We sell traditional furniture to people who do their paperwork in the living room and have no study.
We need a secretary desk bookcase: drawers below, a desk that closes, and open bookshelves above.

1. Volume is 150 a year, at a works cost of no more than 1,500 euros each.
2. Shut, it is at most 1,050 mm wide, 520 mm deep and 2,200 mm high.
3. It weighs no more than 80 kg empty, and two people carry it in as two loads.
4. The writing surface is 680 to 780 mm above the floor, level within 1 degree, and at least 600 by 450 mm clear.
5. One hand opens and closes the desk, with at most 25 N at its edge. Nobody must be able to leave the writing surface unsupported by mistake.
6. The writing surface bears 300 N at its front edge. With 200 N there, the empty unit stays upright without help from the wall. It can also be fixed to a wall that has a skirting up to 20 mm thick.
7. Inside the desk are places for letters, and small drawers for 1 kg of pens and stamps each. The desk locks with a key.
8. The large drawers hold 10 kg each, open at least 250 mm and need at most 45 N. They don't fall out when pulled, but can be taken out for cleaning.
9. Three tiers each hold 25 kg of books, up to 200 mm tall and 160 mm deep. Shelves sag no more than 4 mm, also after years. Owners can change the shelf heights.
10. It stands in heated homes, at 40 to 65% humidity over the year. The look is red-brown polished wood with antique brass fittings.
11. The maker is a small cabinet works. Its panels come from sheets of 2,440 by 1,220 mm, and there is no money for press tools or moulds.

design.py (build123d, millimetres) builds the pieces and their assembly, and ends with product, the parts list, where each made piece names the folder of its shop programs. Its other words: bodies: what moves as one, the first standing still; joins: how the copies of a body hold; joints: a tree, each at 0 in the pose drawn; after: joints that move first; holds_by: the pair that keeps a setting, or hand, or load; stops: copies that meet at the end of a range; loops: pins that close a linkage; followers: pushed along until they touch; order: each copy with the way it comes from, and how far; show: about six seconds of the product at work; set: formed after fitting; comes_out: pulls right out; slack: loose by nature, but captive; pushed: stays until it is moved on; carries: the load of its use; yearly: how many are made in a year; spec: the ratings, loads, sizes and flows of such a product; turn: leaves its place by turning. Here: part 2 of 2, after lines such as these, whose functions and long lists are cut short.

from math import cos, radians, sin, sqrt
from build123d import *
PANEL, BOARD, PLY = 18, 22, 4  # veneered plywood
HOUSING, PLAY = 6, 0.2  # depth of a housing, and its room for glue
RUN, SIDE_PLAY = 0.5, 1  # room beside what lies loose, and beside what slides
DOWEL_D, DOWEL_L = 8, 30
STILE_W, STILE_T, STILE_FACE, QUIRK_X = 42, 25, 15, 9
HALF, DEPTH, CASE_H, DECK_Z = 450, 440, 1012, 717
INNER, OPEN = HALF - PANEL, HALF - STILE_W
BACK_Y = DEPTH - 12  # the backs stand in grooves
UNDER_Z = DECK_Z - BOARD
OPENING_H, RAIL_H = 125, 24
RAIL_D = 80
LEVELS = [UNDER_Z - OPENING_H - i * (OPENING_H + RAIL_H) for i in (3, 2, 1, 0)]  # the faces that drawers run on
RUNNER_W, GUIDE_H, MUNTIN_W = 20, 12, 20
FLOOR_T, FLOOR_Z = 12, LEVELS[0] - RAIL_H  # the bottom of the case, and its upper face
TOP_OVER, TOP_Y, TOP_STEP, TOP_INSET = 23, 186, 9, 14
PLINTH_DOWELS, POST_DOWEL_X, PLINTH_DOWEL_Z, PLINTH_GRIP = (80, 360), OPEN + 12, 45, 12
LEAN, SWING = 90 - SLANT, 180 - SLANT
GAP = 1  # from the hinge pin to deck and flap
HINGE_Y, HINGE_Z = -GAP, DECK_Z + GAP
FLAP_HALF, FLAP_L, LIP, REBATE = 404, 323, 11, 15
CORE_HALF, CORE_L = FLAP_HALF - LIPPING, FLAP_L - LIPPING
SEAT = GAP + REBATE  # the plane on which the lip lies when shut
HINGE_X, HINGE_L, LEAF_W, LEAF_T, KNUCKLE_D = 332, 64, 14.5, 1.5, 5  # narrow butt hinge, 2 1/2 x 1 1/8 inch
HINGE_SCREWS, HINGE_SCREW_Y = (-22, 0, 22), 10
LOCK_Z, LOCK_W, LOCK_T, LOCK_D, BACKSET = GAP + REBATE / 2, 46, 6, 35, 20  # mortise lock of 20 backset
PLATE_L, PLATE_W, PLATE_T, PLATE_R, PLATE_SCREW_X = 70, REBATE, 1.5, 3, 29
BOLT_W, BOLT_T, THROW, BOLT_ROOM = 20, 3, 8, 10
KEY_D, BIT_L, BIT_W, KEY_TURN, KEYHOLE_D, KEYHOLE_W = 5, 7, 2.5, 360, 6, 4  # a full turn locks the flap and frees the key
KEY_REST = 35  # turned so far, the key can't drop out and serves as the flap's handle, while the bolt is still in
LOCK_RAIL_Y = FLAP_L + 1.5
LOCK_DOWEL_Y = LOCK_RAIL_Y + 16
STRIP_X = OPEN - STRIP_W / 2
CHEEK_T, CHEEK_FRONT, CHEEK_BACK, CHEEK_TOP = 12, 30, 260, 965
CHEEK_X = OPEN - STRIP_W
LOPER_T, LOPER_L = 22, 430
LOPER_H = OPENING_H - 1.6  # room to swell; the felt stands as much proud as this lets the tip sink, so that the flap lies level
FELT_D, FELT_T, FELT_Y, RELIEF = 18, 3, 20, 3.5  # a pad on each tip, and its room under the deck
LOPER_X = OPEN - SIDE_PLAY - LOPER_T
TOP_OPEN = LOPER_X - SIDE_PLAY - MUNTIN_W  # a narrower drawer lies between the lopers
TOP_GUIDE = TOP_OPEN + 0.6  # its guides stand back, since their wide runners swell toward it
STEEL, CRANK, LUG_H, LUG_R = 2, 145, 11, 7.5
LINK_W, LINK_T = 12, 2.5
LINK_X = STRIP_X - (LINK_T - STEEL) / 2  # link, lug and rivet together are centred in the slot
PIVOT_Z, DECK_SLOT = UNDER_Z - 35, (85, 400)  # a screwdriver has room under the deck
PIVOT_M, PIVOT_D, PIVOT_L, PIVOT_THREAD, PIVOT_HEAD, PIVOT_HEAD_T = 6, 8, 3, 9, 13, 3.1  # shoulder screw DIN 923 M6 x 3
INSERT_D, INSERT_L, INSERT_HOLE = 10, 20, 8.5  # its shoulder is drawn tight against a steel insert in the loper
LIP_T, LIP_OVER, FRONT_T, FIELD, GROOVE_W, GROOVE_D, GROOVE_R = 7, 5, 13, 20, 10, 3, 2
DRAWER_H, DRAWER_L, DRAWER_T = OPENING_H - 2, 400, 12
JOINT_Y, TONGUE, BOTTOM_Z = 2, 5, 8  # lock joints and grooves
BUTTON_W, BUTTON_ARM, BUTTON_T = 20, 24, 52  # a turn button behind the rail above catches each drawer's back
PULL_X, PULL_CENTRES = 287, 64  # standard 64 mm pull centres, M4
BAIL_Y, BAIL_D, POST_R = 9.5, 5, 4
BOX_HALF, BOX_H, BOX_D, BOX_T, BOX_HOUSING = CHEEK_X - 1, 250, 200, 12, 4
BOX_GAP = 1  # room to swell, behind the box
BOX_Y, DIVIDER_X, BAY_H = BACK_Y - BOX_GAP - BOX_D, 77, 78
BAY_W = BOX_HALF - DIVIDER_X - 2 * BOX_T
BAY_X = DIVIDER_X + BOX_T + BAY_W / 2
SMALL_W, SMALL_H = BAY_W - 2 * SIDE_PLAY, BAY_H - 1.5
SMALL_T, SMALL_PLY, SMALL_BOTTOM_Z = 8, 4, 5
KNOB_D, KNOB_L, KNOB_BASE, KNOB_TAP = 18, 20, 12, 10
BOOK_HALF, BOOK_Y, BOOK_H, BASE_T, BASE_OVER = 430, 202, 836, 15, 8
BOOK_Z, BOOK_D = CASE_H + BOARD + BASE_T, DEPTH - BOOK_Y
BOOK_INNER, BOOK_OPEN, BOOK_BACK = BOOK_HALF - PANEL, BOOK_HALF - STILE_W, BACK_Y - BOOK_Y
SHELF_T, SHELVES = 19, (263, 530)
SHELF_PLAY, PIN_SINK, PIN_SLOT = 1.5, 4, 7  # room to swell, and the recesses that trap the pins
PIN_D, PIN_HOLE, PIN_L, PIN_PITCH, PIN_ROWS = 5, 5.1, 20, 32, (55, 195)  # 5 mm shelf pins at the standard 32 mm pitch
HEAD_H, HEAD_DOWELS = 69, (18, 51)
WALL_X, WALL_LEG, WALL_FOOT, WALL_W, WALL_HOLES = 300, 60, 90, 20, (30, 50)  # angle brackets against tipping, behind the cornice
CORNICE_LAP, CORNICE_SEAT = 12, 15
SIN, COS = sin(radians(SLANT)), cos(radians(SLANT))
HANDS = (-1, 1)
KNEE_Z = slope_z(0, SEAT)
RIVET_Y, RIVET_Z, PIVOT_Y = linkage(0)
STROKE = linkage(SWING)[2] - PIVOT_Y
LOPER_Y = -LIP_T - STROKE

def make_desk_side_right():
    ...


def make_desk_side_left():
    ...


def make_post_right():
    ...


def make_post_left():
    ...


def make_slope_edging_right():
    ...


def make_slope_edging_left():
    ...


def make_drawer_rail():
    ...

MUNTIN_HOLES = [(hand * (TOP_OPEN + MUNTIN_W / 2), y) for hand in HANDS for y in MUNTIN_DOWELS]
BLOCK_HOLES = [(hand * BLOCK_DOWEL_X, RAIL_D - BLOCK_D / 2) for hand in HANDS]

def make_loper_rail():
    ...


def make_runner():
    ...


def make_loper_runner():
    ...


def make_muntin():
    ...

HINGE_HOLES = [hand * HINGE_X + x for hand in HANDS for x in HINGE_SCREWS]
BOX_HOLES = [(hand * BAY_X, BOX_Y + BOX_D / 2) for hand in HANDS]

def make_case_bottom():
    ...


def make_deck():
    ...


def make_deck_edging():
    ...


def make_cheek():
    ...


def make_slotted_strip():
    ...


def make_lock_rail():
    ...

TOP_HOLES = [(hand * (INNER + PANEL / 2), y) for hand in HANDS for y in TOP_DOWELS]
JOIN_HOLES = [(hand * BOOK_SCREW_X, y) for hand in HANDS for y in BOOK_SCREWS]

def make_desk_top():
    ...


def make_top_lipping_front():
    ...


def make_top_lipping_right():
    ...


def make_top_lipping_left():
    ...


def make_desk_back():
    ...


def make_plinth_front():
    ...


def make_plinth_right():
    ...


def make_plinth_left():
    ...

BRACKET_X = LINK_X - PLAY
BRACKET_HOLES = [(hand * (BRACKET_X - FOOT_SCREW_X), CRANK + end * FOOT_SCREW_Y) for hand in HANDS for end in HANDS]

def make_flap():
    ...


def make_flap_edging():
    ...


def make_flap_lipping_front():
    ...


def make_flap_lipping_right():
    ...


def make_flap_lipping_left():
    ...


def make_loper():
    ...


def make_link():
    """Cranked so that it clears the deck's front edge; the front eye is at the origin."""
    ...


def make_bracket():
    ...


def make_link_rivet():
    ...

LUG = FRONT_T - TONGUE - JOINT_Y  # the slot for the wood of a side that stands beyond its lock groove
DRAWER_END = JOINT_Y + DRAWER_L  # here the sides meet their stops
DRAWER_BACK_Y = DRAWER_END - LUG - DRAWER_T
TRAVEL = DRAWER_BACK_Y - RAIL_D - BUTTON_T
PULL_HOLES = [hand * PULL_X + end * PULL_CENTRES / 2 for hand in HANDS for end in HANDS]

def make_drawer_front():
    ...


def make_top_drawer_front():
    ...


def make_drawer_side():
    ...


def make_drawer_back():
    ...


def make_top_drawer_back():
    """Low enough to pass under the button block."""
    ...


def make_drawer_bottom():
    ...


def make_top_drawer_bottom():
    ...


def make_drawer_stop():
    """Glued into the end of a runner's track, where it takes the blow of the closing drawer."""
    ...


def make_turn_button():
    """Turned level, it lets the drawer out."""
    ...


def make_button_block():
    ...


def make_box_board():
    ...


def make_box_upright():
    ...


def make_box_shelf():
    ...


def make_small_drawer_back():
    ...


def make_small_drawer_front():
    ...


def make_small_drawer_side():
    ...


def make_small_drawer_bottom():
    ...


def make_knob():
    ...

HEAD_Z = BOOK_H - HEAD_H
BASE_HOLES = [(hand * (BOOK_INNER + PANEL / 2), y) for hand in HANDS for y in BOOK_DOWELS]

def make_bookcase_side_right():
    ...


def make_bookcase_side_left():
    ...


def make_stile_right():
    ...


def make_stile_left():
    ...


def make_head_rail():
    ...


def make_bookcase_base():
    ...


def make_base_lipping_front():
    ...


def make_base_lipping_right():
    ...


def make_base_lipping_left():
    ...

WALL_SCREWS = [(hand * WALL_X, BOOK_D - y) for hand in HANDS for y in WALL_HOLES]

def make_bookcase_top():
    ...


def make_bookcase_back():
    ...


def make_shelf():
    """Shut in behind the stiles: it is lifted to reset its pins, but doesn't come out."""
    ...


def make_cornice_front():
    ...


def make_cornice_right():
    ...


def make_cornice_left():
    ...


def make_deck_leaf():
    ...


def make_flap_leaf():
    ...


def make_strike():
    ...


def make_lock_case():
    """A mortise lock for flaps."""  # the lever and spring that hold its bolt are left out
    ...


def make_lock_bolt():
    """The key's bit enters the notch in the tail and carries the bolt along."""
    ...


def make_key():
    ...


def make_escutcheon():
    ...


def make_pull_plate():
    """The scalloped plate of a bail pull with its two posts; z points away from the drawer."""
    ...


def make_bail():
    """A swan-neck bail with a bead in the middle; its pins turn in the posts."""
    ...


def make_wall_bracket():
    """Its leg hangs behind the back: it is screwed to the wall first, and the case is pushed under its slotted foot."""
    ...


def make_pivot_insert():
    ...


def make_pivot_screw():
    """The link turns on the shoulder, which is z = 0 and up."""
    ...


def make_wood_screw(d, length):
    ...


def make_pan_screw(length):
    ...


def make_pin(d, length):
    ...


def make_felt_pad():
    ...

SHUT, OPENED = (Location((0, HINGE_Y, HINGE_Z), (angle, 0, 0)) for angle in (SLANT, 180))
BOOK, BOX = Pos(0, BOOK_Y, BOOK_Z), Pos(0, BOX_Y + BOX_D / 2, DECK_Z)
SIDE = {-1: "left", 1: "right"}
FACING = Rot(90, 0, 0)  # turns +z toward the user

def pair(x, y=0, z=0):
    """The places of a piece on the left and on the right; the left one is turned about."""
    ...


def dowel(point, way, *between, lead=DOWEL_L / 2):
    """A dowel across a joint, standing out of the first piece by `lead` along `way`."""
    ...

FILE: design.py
DOWELS = {
    "rail": [dowel((x, y, LEVELS[3]), (0, 0, 1), "Loper rail-1", f"Muntin-{1 + (x > 0)}") for x, y in MUNTIN_HOLES],
    "deck": [dowel((x, y, UNDER_Z), (0, 0, 1), f"Muntin-{1 + (x > 0)}", "Deck-1") for x, y in MUNTIN_HOLES],
    "block": [dowel((x, y, UNDER_Z), (0, 0, -1), "Deck-1", "Button block-1") for x, y in BLOCK_HOLES],
    "lock": [dowel((SHUT * Pos(h * OPEN, LOCK_DOWEL_Y, SEAT - STILE_T / 2)).position, (h, 0, 0), "Lock rail-1", f"Slope edging {SIDE[h]}-1") for h in HANDS],
    "top": [dowel((x, y, CASE_H), (0, 0, 1), f"Desk side {SIDE[x / abs(x)]}-1", "Desk top-1") for x, y in TOP_HOLES],
    "plinth": [dowel((h * HALF, y, PLINTH_DOWEL_Z), (h, 0, 0), f"Desk side {SIDE[h]}-1", f"Plinth {SIDE[h]}-1", lead=PLINTH_GRIP) for h in HANDS for y in PLINTH_DOWELS]
    + [dowel((h * POST_DOWEL_X, 0, PLINTH_DOWEL_Z), (0, -1, 0), f"Post {SIDE[h]}-1", "Plinth front-1", lead=PLINTH_GRIP) for h in HANDS],
    "base": [dowel((x, BOOK_Y + y, BOOK_Z), (0, 0, -1), f"Bookcase side {SIDE[x / abs(x)]}-1", "Bookcase base-1", lead=BASE_T - RUN) for x, y in BASE_HOLES],
    "head": [dowel((h * BOOK_OPEN, BOOK_Y + STILE_T / 2, BOOK_Z + HEAD_Z + z), (h, 0, 0), "Head rail-1", f"Stile {SIDE[h]}-1") for h in HANDS for z in HEAD_DOWELS],
}
ALL_DOWELS = [(joint, *d) for joint, row in DOWELS.items() for d in row]
PULLS = [Pos(hand * PULL_X, -LIP_T, z + DRAWER_H / 2) * FACING for z in LEVELS for hand in HANDS]
BAYS = [BOX * Pos(hand * BAY_X, 0, BOX_T) for hand in HANDS]
SMALL = [bay * Pos(0, BOX_GAP, 0) for bay in BAYS]  # the small drawers stop against the desk's back
LOCK, STRIKE = OPENED * Location((0, FLAP_L, LOCK_Z), (-90, 0, 0)), SHUT * Location((0, LOCK_RAIL_Y, LOCK_Z), (90, 0, 0))
KEY = OPENED * Pos(0, FLAP_L - BACKSET, LOCK_Z)
FLAP_RIM, TOP_RIM = Pos(0, HINGE_Y - CORE_L, UNDER_Z), Pos(0, TOP_Y, CASE_H)
PIVOTS = [place * Rot(0, -90, 0) for place in pair(LOPER_X, PIVOT_Y, PIVOT_Z)]
OPENINGS = list(zip((OPEN, OPEN, OPEN, TOP_OPEN), LEVELS))
GUIDES = list(zip((OPEN, OPEN, OPEN, TOP_GUIDE), LEVELS))
BUTTONS = [Location((0, RAIL_D + BUTTON_T, z - RAIL_H / 2), (-90, 0, 0)) for z in (*LEVELS[1:], UNDER_Z)]

if __name__ == "__main__":
    def copies(piece, places):
        return [place * piece for place in places]

    assembly = Compound(children=[
        Pos(-INNER, 0, 0) * make_desk_side_left(),  # Desk side left-1
        Pos(INNER, 0, 0) * make_desk_side_right(),  # Desk side right-1
        Pos(-HALF, 0, 0) * make_post_left(),  # Post left-1
        Pos(HALF, 0, 0) * make_post_right(),  # Post right-1
        Location((-HALF, 0, KNEE_Z), (-LEAN, 0, 0)) * make_slope_edging_left(),  # Slope edging left-1
        Location((HALF, 0, KNEE_Z), (-LEAN, 0, 0)) * make_slope_edging_right(),  # Slope edging right-1
        *copies(make_drawer_rail(), [Pos(0, 0, z) for z in LEVELS[:3]]),  # Drawer rail
        Pos(0, 0, LEVELS[3]) * make_loper_rail(),  # Loper rail-1
        *copies(make_runner(), [at for z in LEVELS[:3] for at in pair(INNER, (RAIL_D + BACK_Y) / 2, z)]),  # Runner
        *copies(make_loper_runner(), pair(INNER, (RAIL_D + BACK_Y) / 2, LEVELS[3])),  # Loper runner
        *copies(make_muntin(), [Pos(h * (TOP_OPEN + MUNTIN_W / 2), 0, LEVELS[3]) for h in HANDS]),  # Muntin
        Pos(0, 0, DECK_Z) * make_deck(),  # Deck-1
        Pos(0, 0, DECK_Z) * make_deck_edging(),  # Deck edging-1
        Pos(0, 0, FLOOR_Z) * make_case_bottom(),  # Case bottom-1
        *copies(make_cheek(), [Pos(h * (CHEEK_X + CHEEK_T / 2), 0, DECK_Z) for h in HANDS]),  # Cheek
        *copies(make_slotted_strip(), [SHUT * Pos(h * STRIP_X, 0, 0) for h in HANDS]),  # Slotted strip
        SHUT * make_lock_rail(),  # Lock rail-1
        Pos(0, 0, CASE_H) * make_desk_top(),  # Desk top-1
        TOP_RIM * make_top_lipping_front(),  # Top lipping front-1
        TOP_RIM * Location((-HALF, 0, 0), (0, 0, -90)) * make_top_lipping_left(),  # Top lipping left-1
        TOP_RIM * Location((HALF, 0, 0), (0, 0, 90)) * make_top_lipping_right(),  # Top lipping right-1
        Pos(0, BACK_Y, FLOOR_Z - HOUSING) * make_desk_back(),  # Desk back-1
        make_plinth_front(),  # Plinth front-1
        Location((-HALF, 0, 0), (0, 0, -90)) * make_plinth_left(),  # Plinth left-1
        Location((HALF, 0, 0), (0, 0, 90)) * make_plinth_right(),  # Plinth right-1
        OPENED * make_flap(),  # Flap-1
        Location((0, HINGE_Y - GAP, DECK_Z), (0, 0, 180)) * make_flap_edging(),  # Flap edging-1
        FLAP_RIM * make_flap_lipping_front(),  # Flap lipping front-1
        FLAP_RIM * Location((-CORE_HALF, 0, 0), (0, 0, -90)) * make_flap_lipping_left(),  # Flap lipping left-1
        FLAP_RIM * Location((CORE_HALF, 0, 0), (0, 0, 90)) * make_flap_lipping_right(),  # Flap lipping right-1
        *copies(make_loper(), [Pos(h * (LOPER_X + LOPER_T / 2), LOPER_Y, LEVELS[3]) for h in HANDS]),  # Loper
        *copies(make_felt_pad(), [Pos(h * (LOPER_X + LOPER_T / 2), LOPER_Y + FELT_Y, LEVELS[3] + LOPER_H) for h in HANDS]),  # Felt pad
        *copies(make_link(), [Plane.YZ.location * Pos(RIVET_Y, RIVET_Z, h * (LINK_X + LINK_T / 2)) for h in HANDS]),  # Link
        *copies(make_bracket(), pair(BRACKET_X, RIVET_Y, DECK_Z)),  # Bracket
        *copies(make_link_rivet(), [at * Rot(0, 90, 0) for at in pair(BRACKET_X, RIVET_Y, RIVET_Z)]),  # Link rivet
        *copies(make_drawer_front(), [Pos(0, 0, z) for z in LEVELS[:3]]),  # Drawer front
        Pos(0, 0, LEVELS[3]) * make_top_drawer_front(),  # Top drawer front-1
        *copies(make_drawer_side(), [at * Rot(0, 0, -90) for x, z in OPENINGS for at in pair(x - SIDE_PLAY - DRAWER_T, JOINT_Y + DRAWER_L / 2, z)]),  # Drawer side
        *copies(make_drawer_back(), [Pos(0, DRAWER_BACK_Y, z) for z in LEVELS[:3]]),  # Drawer back
        Pos(0, DRAWER_BACK_Y, LEVELS[3]) * make_top_drawer_back(),  # Top drawer back-1
        *copies(make_drawer_bottom(), [Pos(0, JOINT_Y + LUG + PLAY, z + BOTTOM_Z) for z in LEVELS[:3]]),  # Drawer bottom
        Pos(0, JOINT_Y + LUG + PLAY, LEVELS[3] + BOTTOM_Z) * make_top_drawer_bottom(),  # Top drawer bottom-1
        *copies(make_drawer_stop(), [Pos(h * (x - RUNNER_W / 2), DRAWER_END, z) for x, z in GUIDES for h in HANDS]),  # Drawer stop
        *copies(make_turn_button(), BUTTONS),  # Turn button

        Pos(0, 0, UNDER_Z) * make_button_block(),  # Button block-1
        *copies(make_box_board(), [BOX, BOX * Location((0, 0, BOX_H), (180, 0, 0))]),  # Box board
        *copies(make_box_upright(), [bay * at for bay in BAYS for at in pair(-(BAY_W + BOX_T) / 2)]),  # Box upright
        *copies(make_box_shelf(), [bay * Pos(0, 0, BAY_H) for bay in BAYS]),  # Box shelf

        *copies(make_small_drawer_front(), [bay * Pos(0, -BOX_D / 2, 0) for bay in SMALL]),  # Small drawer front
        *copies(make_small_drawer_back(), [bay * Location((0, BOX_D / 2, 0), (0, 0, 180)) for bay in SMALL]),  # Small drawer back
        *copies(make_small_drawer_side(), [bay * at * Rot(0, 0, 90) for bay in SMALL for at in pair(SMALL_W / 2)]),  # Small drawer side
        *copies(make_small_drawer_bottom(), [bay * Pos(0, 0, SMALL_BOTTOM_Z) for bay in SMALL]),  # Small drawer bottom
        *copies(make_knob(), [bay * Pos(0, -BOX_D / 2, SMALL_H / 2) * FACING for bay in SMALL]),  # Knob
        BOOK * Pos(-BOOK_INNER, 0, 0) * make_bookcase_side_left(),  # Bookcase side left-1
        BOOK * Pos(BOOK_INNER, 0, 0) * make_bookcase_side_right(),  # Bookcase side right-1
        BOOK * Pos(-BOOK_HALF, 0, 0) * make_stile_left(),  # Stile left-1
        BOOK * Pos(BOOK_HALF, 0, 0) * make_stile_right(),  # Stile right-1
        BOOK * Pos(0, 0, HEAD_Z) * make_head_rail(),  # Head rail-1
        BOOK * make_bookcase_base(),  # Bookcase base-1
        BOOK * make_base_lipping_front(),  # Base lipping front-1
        BOOK * Location((-BOOK_HALF, 0, 0), (0, 0, -90)) * make_base_lipping_left(),  # Base lipping left-1
        BOOK * Location((BOOK_HALF, 0, 0), (0, 0, 90)) * make_base_lipping_right(),  # Base lipping right-1
        BOOK * Pos(0, STILE_T, BOOK_H - PANEL) * make_bookcase_top(),  # Bookcase top-1
        BOOK * Pos(0, BOOK_BACK, -HOUSING) * make_bookcase_back(),  # Bookcase back-1
        *copies(make_shelf(), [BOOK * Pos(0, STILE_T + SHELF_PLAY, z) for z in SHELVES]),  # Shelf
        BOOK * Pos(0, 0, BOOK_H - CORNICE_LAP) * make_cornice_front(),  # Cornice front-1
        BOOK * Location((-BOOK_HALF, 0, BOOK_H - CORNICE_LAP), (0, 0, -90)) * make_cornice_left(),  # Cornice left-1
        BOOK * Location((BOOK_HALF, 0, BOOK_H - CORNICE_LAP), (0, 0, 90)) * make_cornice_right(),  # Cornice right-1
        *copies(make_deck_leaf(), [Pos(h * HINGE_X, HINGE_Y, HINGE_Z) for h in HANDS]),  # Hinge deck leaf
        *copies(make_flap_leaf(), [Pos(h * HINGE_X, HINGE_Y, HINGE_Z) for h in HANDS]),  # Hinge flap leaf
        LOCK * make_lock_case(),  # Lock case-1
        LOCK * make_lock_bolt(),  # Lock bolt-1
        KEY * Rot(0, 0, KEY_REST) * make_key(),  # Key-1
        KEY * Pos(0, 0, GAP + BOARD - LOCK_Z) * make_escutcheon(),  # Escutcheon-1
        STRIKE * make_strike(),  # Strike-1
        *copies(make_wall_bracket(), [BOOK * Pos(h * WALL_X, BOOK_D, BOOK_H + STEEL) for h in HANDS]),  # Wall bracket
        *copies(make_pull_plate(), PULLS),  # Pull plate
        *copies(make_bail(), [at * Pos(0, 0, BAIL_Y) for at in PULLS]),  # Bail
        *copies(make_pan_screw(25), [Location((x, FRONT_T, z + DRAWER_H / 2), (-90, 0, 0)) for z in LEVELS for x in PULL_HOLES]),  # Pull screw
        *copies(make_pan_screw(20), [bay * Location((0, BOX_T - BOX_D / 2, SMALL_H / 2), (-90, 0, 0)) for bay in SMALL]),  # Knob screw
        *copies(make_wood_screw(3, 16), [Pos(x, HINGE_Y + way * HINGE_SCREW_Y, DECK_Z) for way in HANDS for x in HINGE_HOLES]),  # Hinge screw
        *copies(make_wood_screw(3, 16), [Pos(x, HINGE_Y - y, DECK_Z + STEEL) for x, y in BRACKET_HOLES]),  # Bracket screw
        *copies(make_wood_screw(2.5, 16), [at * Pos(h * PLATE_SCREW_X, 0, 0) for at in (LOCK, STRIKE) for h in HANDS]),  # Lock screw
        *copies(make_pivot_insert(), PIVOTS),  # Pivot insert
        *copies(make_pivot_screw(), PIVOTS),  # Pivot screw
        *copies(make_wood_screw(4, 70), BUTTONS),  # Button screw
        *copies(make_wood_screw(4, 30), [Location((x, y, UNDER_Z), (180, 0, 0)) for x, y in BOX_HOLES]),  # Box screw
        *copies(make_wood_screw(4, 30), [BOOK * Pos(x, y, 0) for x, y in JOIN_HOLES]),  # Joining screw
        *copies(make_pan_screw(16), [BOOK * Pos(x, y, BOOK_H + STEEL) for x, y in WALL_SCREWS]),  # Top screw
        *copies(make_pin(PIN_D, PIN_L), [BOOK * at * Rot(0, 90, 0) for z in SHELVES for y in PIN_ROWS for at in pair(BOOK_INNER - PIN_L / 2, y, z + PIN_SINK - PIN_D / 2)]),  # Shelf pin
        *copies(make_pin(DOWEL_D - 0.1, DOWEL_L), [place for _, place, _, _ in ALL_DOWELS]),  # Dowel
    ])


def ids(name, *numbers):
    return [f"{name}-{n}" for n in numbers]


def made(material, finish, *names):
    return {name: {"folder": name.lower().replace(" ", "_"), "material": material, "finish": finish} for name in names}


def bought(what, finish, material, **grams):
    return {name.replace("_", " "): {"bought": what, "finish": finish, "material": material, "grams": g} for name, g in grams.items()}


def put(names, way=None, travel=60):
    step = {"put": [names] if isinstance(names, str) else names}
    return {**step, "from": way, "travel": travel} if way else step


def group(name, steps, way, travel):
    return [{"group": name, "steps": steps}, put("@" + name, way, travel)]


def dowels(joint):
    return [put(f"Dowel-{n}", way, 40) for n, (name, _, way, _) in enumerate(ALL_DOWELS, 1) if name == joint]


def glue(first, *others):
    return [[first, other, "glue"] for other in others]


def rim(name):
    return [f"{name} {side}-1" for side in ("left", "right", "front")]


def rim_joins(panel, name):
    left, right, front = rim(name)
    return glue(panel, left, right, front) + glue(front, left, right)


def rim_steps(name):
    return [put(copy, way) for copy, way in zip(rim(name), (LEFT, RIGHT, FRONT))]


def button_steps(n, rail):
    return [put(rail), put(f"Turn button-{n}", REAR), put(f"Button screw-{n}", REAR, 80)]


def thread(male, d, pitch, start, end, x=0):
    return {"male": male, "d": d, "pitch": pitch, "from": [x, 0, start], "to": [x, 0, end]}


def drawer(n):
    """Front, back, bottom and the two sides of the large drawer n, counted from the floor."""
    return [f"Drawer {part}-{n}" if n < 4 else f"Top drawer {part}-1" for part in ("front", "back", "bottom")] + ids("Drawer side", 2 * n - 1, 2 * n)


def small_drawer(n):
    return [f"Small drawer {part}-{n}" for part in ("front", "back", "bottom")] + ids("Small drawer side", 2 * n - 1, 2 * n)


def drawer_joins(front, back, bottom, *sides):
    return glue(front, *sides) + glue(back, *sides) + glue(bottom, front, back, *sides)


def drawer_steps(front, back, bottom, left, right):
    return [put(bottom), put(front, FRONT), put(back, REAR), put(left, LEFT), put(right, RIGHT)]


def side_steps(n, side, inward):
    return [put(f"Desk side {side}-1"), put(f"Post {side}-1", FRONT), put(f"Slope edging {side}-1", OUTWARD),
            put(ids("Runner", n, n + 2, n + 4) + [f"Loper runner-{n}"], inward), put(ids("Drawer stop", n, n + 2, n + 4, n + 6), ABOVE)]


LEFT, RIGHT, FRONT, REAR, BELOW, ABOVE = [-1, 0, 0], [1, 0, 0], [0, -1, 0], [0, 1, 0], [0, 0, -1], [0, 0, 1]
OUTWARD, DOWNHILL = [0, -SIN, COS], [0, -COS, -SIN]
BOTH = [(1, "left", LEFT, RIGHT), (2, "right", RIGHT, LEFT)]
FOUR = (1, 2, 3, 4)
PULL_THREADS = [thread(False, 4, 0.7, 0, 6.5, h * PULL_CENTRES / 2) for h in HANDS]
RUNNERS = ids("Runner", *range(1, 7)) + ids("Loper runner", 1, 2)
ANTIQUE = "#6b6552 paint"  # the pulls are brass-plated and darkened

product = {
    "name": "Bureau bookcase",
    "yearly": 150,
    "pieces": {
        **made("plywood", "mahogany", "Desk side left", "Desk side right", "Deck", "Cheek", "Desk top", "Flap",
               "Bookcase side left", "Bookcase side right", "Bookcase base", "Bookcase top"),
        **made("plywood", "cherry", "Desk back", "Bookcase back"),  # a pale veneer with a light red stain
        **made("plywood", "beech", "Drawer bottom", "Top drawer bottom", "Small drawer bottom", "Case bottom"),
        **made("mahogany", "mahogany", "Post left", "Post right", "Slope edging left", "Slope edging right", "Drawer rail", "Loper rail", "Muntin",
               "Slotted strip", "Lock rail", "Plinth front", "Plinth left", "Plinth right", "Loper", "Drawer front", "Top drawer front",
               "Box board", "Box upright", "Box shelf", "Small drawer front", "Stile left", "Stile right", "Head rail", "Shelf",
               "Cornice front", "Cornice left", "Cornice right", "Deck edging", "Flap edging",
               *[f"{panel} lipping {side}" for panel in ("Flap", "Top", "Base") for side in ("front", "left", "right")]),
        **made("beech", "beech", "Runner", "Loper runner", "Drawer side", "Drawer back", "Top drawer back", "Small drawer side", "Small drawer back",
               "Drawer stop", "Button block", "Turn button"),
        **made("structural steel S355", "blackened steel", "Link"),  # too long to tumble: its edges are brushed by hand
        **made("steel DC01", "blackened steel", "Bracket"),
        "Knob": {"folder": "knob", "material": "brass C360", "finish": "brass", "threads": [thread(False, 4, 0.7, 0, KNOB_TAP)]},
        "Link rivet": {"folder": "link_rivet", "material": "brass C260", "finish": "brass", "set": True},
        **bought("brass butt hinge 64 x 29", "brass", "brass", Hinge_deck_leaf=18, Hinge_flap_leaf=13),
        **bought("mortise flap lock, 20 backset, with key", "brass", "brass", Lock_case=45, Lock_bolt=11, Key=9),
        **bought("strike plate 70 x 15", "brass", "brass", Strike=11),
        **bought("keyhole escutcheon 44 x 26", "brass", "brass", Escutcheon=9),
        **bought("antique bail pull, 64 centres", ANTIQUE, "zinc", Bail=13),
        "Pull plate": {"bought": "antique bail pull, 64 centres", "finish": ANTIQUE, "material": "zinc", "grams": 38, "threads": PULL_THREADS},
        **bought("self-adhesive felt pad 18 x 3", "brown felt", "felt", Felt_pad=0.2),
        # The fitter screws these to the wall before shelves and drawers are filled; the wall's screws and plugs are left out
        **bought("slotted steel angle bracket 90 x 60 x 20 x 2", "zinc steel", "steel", Wall_bracket=42),
        "Top screw": {"bought": "pan-head wood screw 4 x 16", "finish": "zinc steel", "material": "steel", "grams": 2, "threads": [thread(True, 4, -1.8, 0, -16)]},
        "Pivot screw": {"bought": "shoulder screw DIN 923 M6 x 3 with locking patch", "finish": "zinc steel", "material": "steel", "grams": 6,
                        "threads": [thread(True, PIVOT_M, 1, 0, -PIVOT_THREAD)]},
        "Pivot insert": {"bought": "screw-in insert for wood M6 x 20", "finish": "zinc steel", "material": "steel", "grams": 6,
                         "threads": [thread(False, PIVOT_M, 1, 0, -INSERT_L), thread(True, INSERT_D, -3, 0, -INSERT_L)]},
        **bought("beech dowel 8 x 30", "beech", "beech", Dowel=1),
        "Pull screw": {"bought": "ISO7045 M4x25"}, "Knob screw": {"bought": "ISO7045 M4x20"}, "Shelf pin": {"bought": "ISO2338 5x20"},
        "Hinge screw": {"bought": "WOOD 3x16", "finish": "brass"}, "Lock screw": {"bought": "WOOD 2.5x16", "finish": "brass"},
        "Bracket screw": {"bought": "WOOD 3x16"}, "Button screw": {"bought": "WOOD 4x70"},
        "Box screw": {"bought": "WOOD 4x30"}, "Joining screw": {"bought": "WOOD 4x30"},
    },
    "bodies": {
        "case": ["Deck-1"],
        "flap": ["Flap-1", "Flap edging-1", *rim("Flap lipping"), "Lock case-1", "Escutcheon-1", *ids("Hinge screw", *range(1, 7)), *ids("Bracket screw", *FOUR),
                 *[f"{name}-{n}" for name in ("Hinge flap leaf", "Bracket", "Link rivet", "Lock screw") for n in (1, 2)]],
        "key": ["Key-1"], "bolt": ["Lock bolt-1"],
        **{f"link {n}": [f"Link-{n}"] for n in (1, 2)},
        **{f"loper {n}": [f"{name}-{n}" for name in ("Loper", "Felt pad", "Pivot insert", "Pivot screw")] for n in (1, 2)},
        **{f"drawer {n}": drawer(n) + ids("Pull plate", 2 * n - 1, 2 * n) + ids("Pull screw", *range(4 * n - 3, 4 * n + 1)) for n in FOUR},
        **{f"bail {n}": [f"Bail-{n}"] for n in range(1, 9)},
        **{f"button {n}": [f"Turn button-{n}"] for n in FOUR},
        **{f"small drawer {n}": small_drawer(n) + [f"Knob-{n}", f"Knob screw-{n}"] for n in (1, 2)},
    },
    "joins": [
        *[join for n, (_, _, _, between) in enumerate(ALL_DOWELS, 1) for join in glue(f"Dowel-{n}", *between)],
        *[join for n, side, _, _ in BOTH for join in (
            glue(f"Desk side {side}-1", f"Post {side}-1", f"Slope edging {side}-1", f"Plinth {side}-1", *ids("Drawer rail", 1, 2, 3), "Loper rail-1",
                 *ids("Runner", n, n + 2, n + 4), f"Loper runner-{n}", "Deck-1", "Case bottom-1", "Desk back-1", "Desk top-1")
            + glue(f"Post {side}-1", *ids("Drawer rail", 1, 2, 3), "Loper rail-1", "Plinth front-1")
            + glue(f"Cheek-{n}", "Deck-1", f"Slotted strip-{n}") + glue(f"Slope edging {side}-1", f"Slotted strip-{n}")
            + glue(f"Bookcase side {side}-1", f"Stile {side}-1", "Bookcase top-1", "Bookcase back-1", "Bookcase base-1", f"Cornice {side}-1")
            + glue(f"Box shelf-{n}", *ids("Box upright", 2 * n - 1, 2 * n)) + glue(f"Box board-{n}", *ids("Box upright", *FOUR))
            + glue("Cornice front-1", f"Cornice {side}-1") + glue("Plinth front-1", f"Plinth {side}-1") + glue(f"Loper-{n}", f"Felt pad-{n}") + drawer_joins(*small_drawer(n))
            + [[f"Link rivet-{n}", f"Bracket-{n}", "stake"]] + [[f"Shelf-{n}", pin, "rests"] for pin in ids("Shelf pin", *range(4 * n - 3, 4 * n + 1))])],
        *[join for n in FOUR for join in drawer_joins(*drawer(n))],
        *[[f"Drawer stop-{n}", runner, "glue"] for n, runner in enumerate(RUNNERS, 1)],
        *rim_joins("Flap-1", "Flap lipping"), *rim_joins("Desk top-1", "Top lipping"), *rim_joins("Bookcase base-1", "Base lipping"),
        *glue("Case bottom-1", "Drawer rail-1", *RUNNERS[:2], "Desk back-1", "Plinth front-1"),
        *glue("Desk top-1", "Lock rail-1", "Desk back-1"), *glue("Deck-1", "Desk back-1", "Deck edging-1", "Button block-1"), *glue("Flap-1", "Flap edging-1", "Escutcheon-1"),
        *glue("Head rail-1", "Bookcase top-1", "Cornice front-1"), *glue("Bookcase back-1", "Bookcase top-1", "Bookcase base-1"),
    ],
    "joints": [
        {"name": "flap", "type": "hinge", "on": "case", "moves": "flap", "at": [0, HINGE_Y, HINGE_Z], "axis": LEFT, "range": [0, SWING], "holds_by": "hand"},
        *[joint for n, _, way, _ in BOTH for joint in (  # links and lopers go only as far as the flap takes them
            {"name": f"link {n}", "type": "hinge", "on": "flap", "moves": f"link {n}", "at": [way[0] * LINK_X, RIVET_Y, RIVET_Z], "axis": RIGHT},
            {"name": f"loper {n}", "type": "slide", "on": "case", "moves": f"loper {n}", "at": [way[0] * LOPER_X, 0, PIVOT_Z], "axis": REAR},
            {"name": f"small drawer {n}", "type": "slide", "on": "case", "moves": f"small drawer {n}", "at": [way[0] * BAY_X, BOX_Y, DECK_Z + BOX_T],
             "axis": FRONT, "range": [0, BOX_D], "comes_out": True})],
        *[{"name": f"drawer {n}", "type": "slide", "on": "case", "moves": f"drawer {n}", "at": [0, 0, z], "axis": FRONT, "range": [0, TRAVEL],
           **({"after": {"flap": SWING}} if n == 4 else {})}  # the open flap covers the top drawer
          for n, z in enumerate(LEVELS, 1)],
        *[{"name": f"button {n}", "type": "hinge", "on": "case", "moves": f"button {n}", "at": at.position, "axis": REAR, "range": [-swing, swing],
           "holds_by": [f"Button screw-{n}", f"Turn button-{n}"]} for n, at, swing in zip(FOUR, BUTTONS, (125, 125, 125, 95))],
        *[{"name": f"bail {n}", "type": "hinge", "on": f"drawer {(n + 1) // 2}", "moves": f"bail {n}", "at": (at * Pos(0, 0, BAIL_Y)).position, "axis": LEFT, "slack": True}
          for n, at in enumerate(PULLS, 1)],
        {"name": "key", "type": "hinge", "on": "flap", "moves": "key", "at": KEY.position, "axis": BELOW, "range": [-KEY_REST, KEY_TURN - KEY_REST]},
        {"name": "bolt", "type": "slide", "on": "flap", "moves": "bolt", "at": LOCK.position, "axis": FRONT, "range": [0, THROW]},
    ],
    "loops": [{"between": [f"link {n}", f"loper {n}"], "at": [way[0] * LINK_X, PIVOT_Y, PIVOT_Z], "axis": RIGHT} for n, _, way, _ in BOTH],
    "followers": [{"joint": "bolt", "between": ["Lock bolt-1", "Key-1"], "pushed": True}],
    "stops": [*[{"joint": "flap", "at": 0, "between": ["Flap-1", pad]} for pad in ids("Felt pad", 1, 2)],
              {"joint": "flap", "at": SWING, "between": ["Flap lipping front-1", "Lock rail-1"]},
              *[{"joint": f"drawer {n}", "at": 0, "between": [f"Drawer side-{k}", f"Drawer stop-{k}"]} for n in FOUR for k in (2 * n - 1, 2 * n)],
              *[{"joint": f"drawer {n}", "at": TRAVEL, "between": [drawer(n)[1], f"Turn button-{n}"]} for n in FOUR]],
    "order": [
        *side_steps(1, "left", RIGHT),
        put("Case bottom-1", RIGHT), put("Drawer rail-1", RIGHT),
        *[step for n in (1, 2) for step in group(f"rail {n}", button_steps(n, f"Drawer rail-{n + 1}"), RIGHT, 60)],
        *group("deck", [
            *button_steps(3, "Loper rail-1"), *dowels("rail"), put(ids("Muntin", 1, 2), ABOVE), *dowels("deck"), put("Deck-1", ABOVE), put("Deck edging-1", FRONT),
            *dowels("block"), *group("block", button_steps(4, "Button block-1"), BELOW, 40)], RIGHT, 120),
        *group("lock rail", [put("Lock rail-1"), *dowels("lock"), put("Strike-1", DOWNHILL), put(ids("Lock screw", 3, 4), DOWNHILL)], RIGHT, 60),
        *group("right side", side_steps(2, "right", LEFT), RIGHT, 150),
        put("Desk back-1", ABOVE, 950), {"put": ids("Cheek", 1, 2), "path": [[0, 0, HOUSING + 1], [0, -300, 0]]},
        *dowels("top"), *group("top", [put("Desk top-1"), *rim_steps("Top lipping")], ABOVE, 60),
        *dowels("plinth"), *rim_steps("Plinth"),
        *group("pigeonholes", [put("Box board-1"), put(ids("Box upright", *FOUR), ABOVE), put(ids("Box shelf", 1, 2), FRONT, 220), put("Box board-2", ABOVE)], FRONT, 450),
        put(ids("Box screw", 1, 2), BELOW),
        *[step for n, _, _, inward in BOTH for step in group(f"loper {n}", [put(f"Loper-{n}"), put(f"Pivot insert-{n}", inward), put(f"Felt pad-{n}", ABOVE)], FRONT, 250)],
        *group("flap", [put("Flap-1"), put("Flap edging-1", REAR), *rim_steps("Flap lipping"), put(["Lock case-1", "Lock bolt-1"], FRONT),
                        put(ids("Lock screw", 1, 2), FRONT), put("Escutcheon-1", BELOW)], ABOVE, 60),
        *[put([f"Hinge deck leaf-{n}", f"Hinge flap leaf-{n}"], ABOVE) for n in (1, 2)], put(ids("Hinge screw", *range(1, 13)), ABOVE),
        put(ids("Slotted strip", 1, 2), OUTWARD),  # they overlap the hinges' outer ends
        *[step for n, _, outward, inward in BOTH for step in (
            {"group": f"link {n}", "steps": [put(f"Bracket-{n}"), put(f"Link-{n}", outward), put(f"Link rivet-{n}", outward)]},
            {"put": [f"@link {n}"], "path": [[0, 0, 75], [0, -400, 0]]}, put(f"Pivot screw-{n}", inward))],
        put(ids("Bracket screw", *FOUR), ABOVE),
        *[step for n in FOUR for step in group(f"drawer {n}", [  # its button is turned level while it slides in
            *drawer_steps(*drawer(n)), *[put([f"Pull plate-{k}", f"Bail-{k}"], FRONT) for k in (2 * n - 1, 2 * n)],
            put(ids("Pull screw", *range(4 * n - 3, 4 * n + 1)), REAR)], FRONT, 780)],
        *[step for n in (1, 2) for step in group(f"small drawer {n}", [*drawer_steps(*small_drawer(n)), put(f"Knob-{n}", FRONT), put(f"Knob screw-{n}", REAR)], FRONT, 450)],

        *group("bookcase", [
            put("Bookcase side left-1"), put("Bookcase top-1", RIGHT), put("Bookcase back-1", RIGHT), put("Bookcase side right-1", RIGHT),
            *dowels("base"), *group("base", [put("Bookcase base-1"), *rim_steps("Base lipping")], BELOW, 60),
            put(ids("Shelf pin", 1, 3, 5, 7), RIGHT), put(ids("Shelf pin", 2, 4, 6, 8), LEFT), {"put": ids("Shelf", 1, 2), "path": [[0, 0, PIN_SINK + 2], [0, -240, 0]]},
            *group("face frame", [put("Head rail-1"), *dowels("head"), put("Stile left-1", LEFT), put("Stile right-1", RIGHT)], FRONT, 60),
            *rim_steps("Cornice")], ABOVE, 60),
        put(ids("Joining screw", *FOUR), ABOVE), put(ids("Wall bracket", 1, 2), ABOVE, 100), put(ids("Top screw", *FOUR), ABOVE),
        {**put("Key-1", BELOW), "turn": {"at": KEY.position, "axis": BELOW, "angle": -KEY_REST}},
    ],

    "show": [
        {"move": {"small drawer 2": 120}, "seconds": 0.6}, {"move": {"small drawer 2": 0}, "seconds": 0.6},
        {"move": {"flap": SWING}, "seconds": 1.5}, {"move": {"key": KEY_TURN - KEY_REST}, "seconds": 0.6},
        {"move": {"bail 5": 60, "bail 6": 60, "drawer 3": 250}, "seconds": 0.8}, {"move": {"bail 5": 0, "bail 6": 0, "drawer 3": 0}, "seconds": 0.8},
        {"move": {"key": 0}, "seconds": 0.6}, {"move": {"flap": 0}, "seconds": 1.5},
    ],
    "carries": [{"on": ["Flap-1"], "newtons": 300}, {"on": ["Shelf-1"], "newtons": 250}, {"on": ["Shelf-2"], "newtons": 250},
                {"on": ["Bookcase base-1"], "newtons": 250}, {"on": ["Drawer bottom-2"], "newtons": 100}],
    "spec": {"size": [946, 775, 1959], "grams": 79000, "work": [{"drive": "flap", "by": "hand", "out": "loper 1", "travel": round(STROKE)}],
             "loads": [{"on": "Flap lipping front-1", "newtons": 300, "way": BELOW, "at": [0, HINGE_Y - FLAP_L, DECK_Z]},
                       {"on": "Loper-1", "newtons": 200, "way": REAR, "at": [-LOPER_X - LOPER_T / 2, LOPER_Y, PIVOT_Z]}]},
}
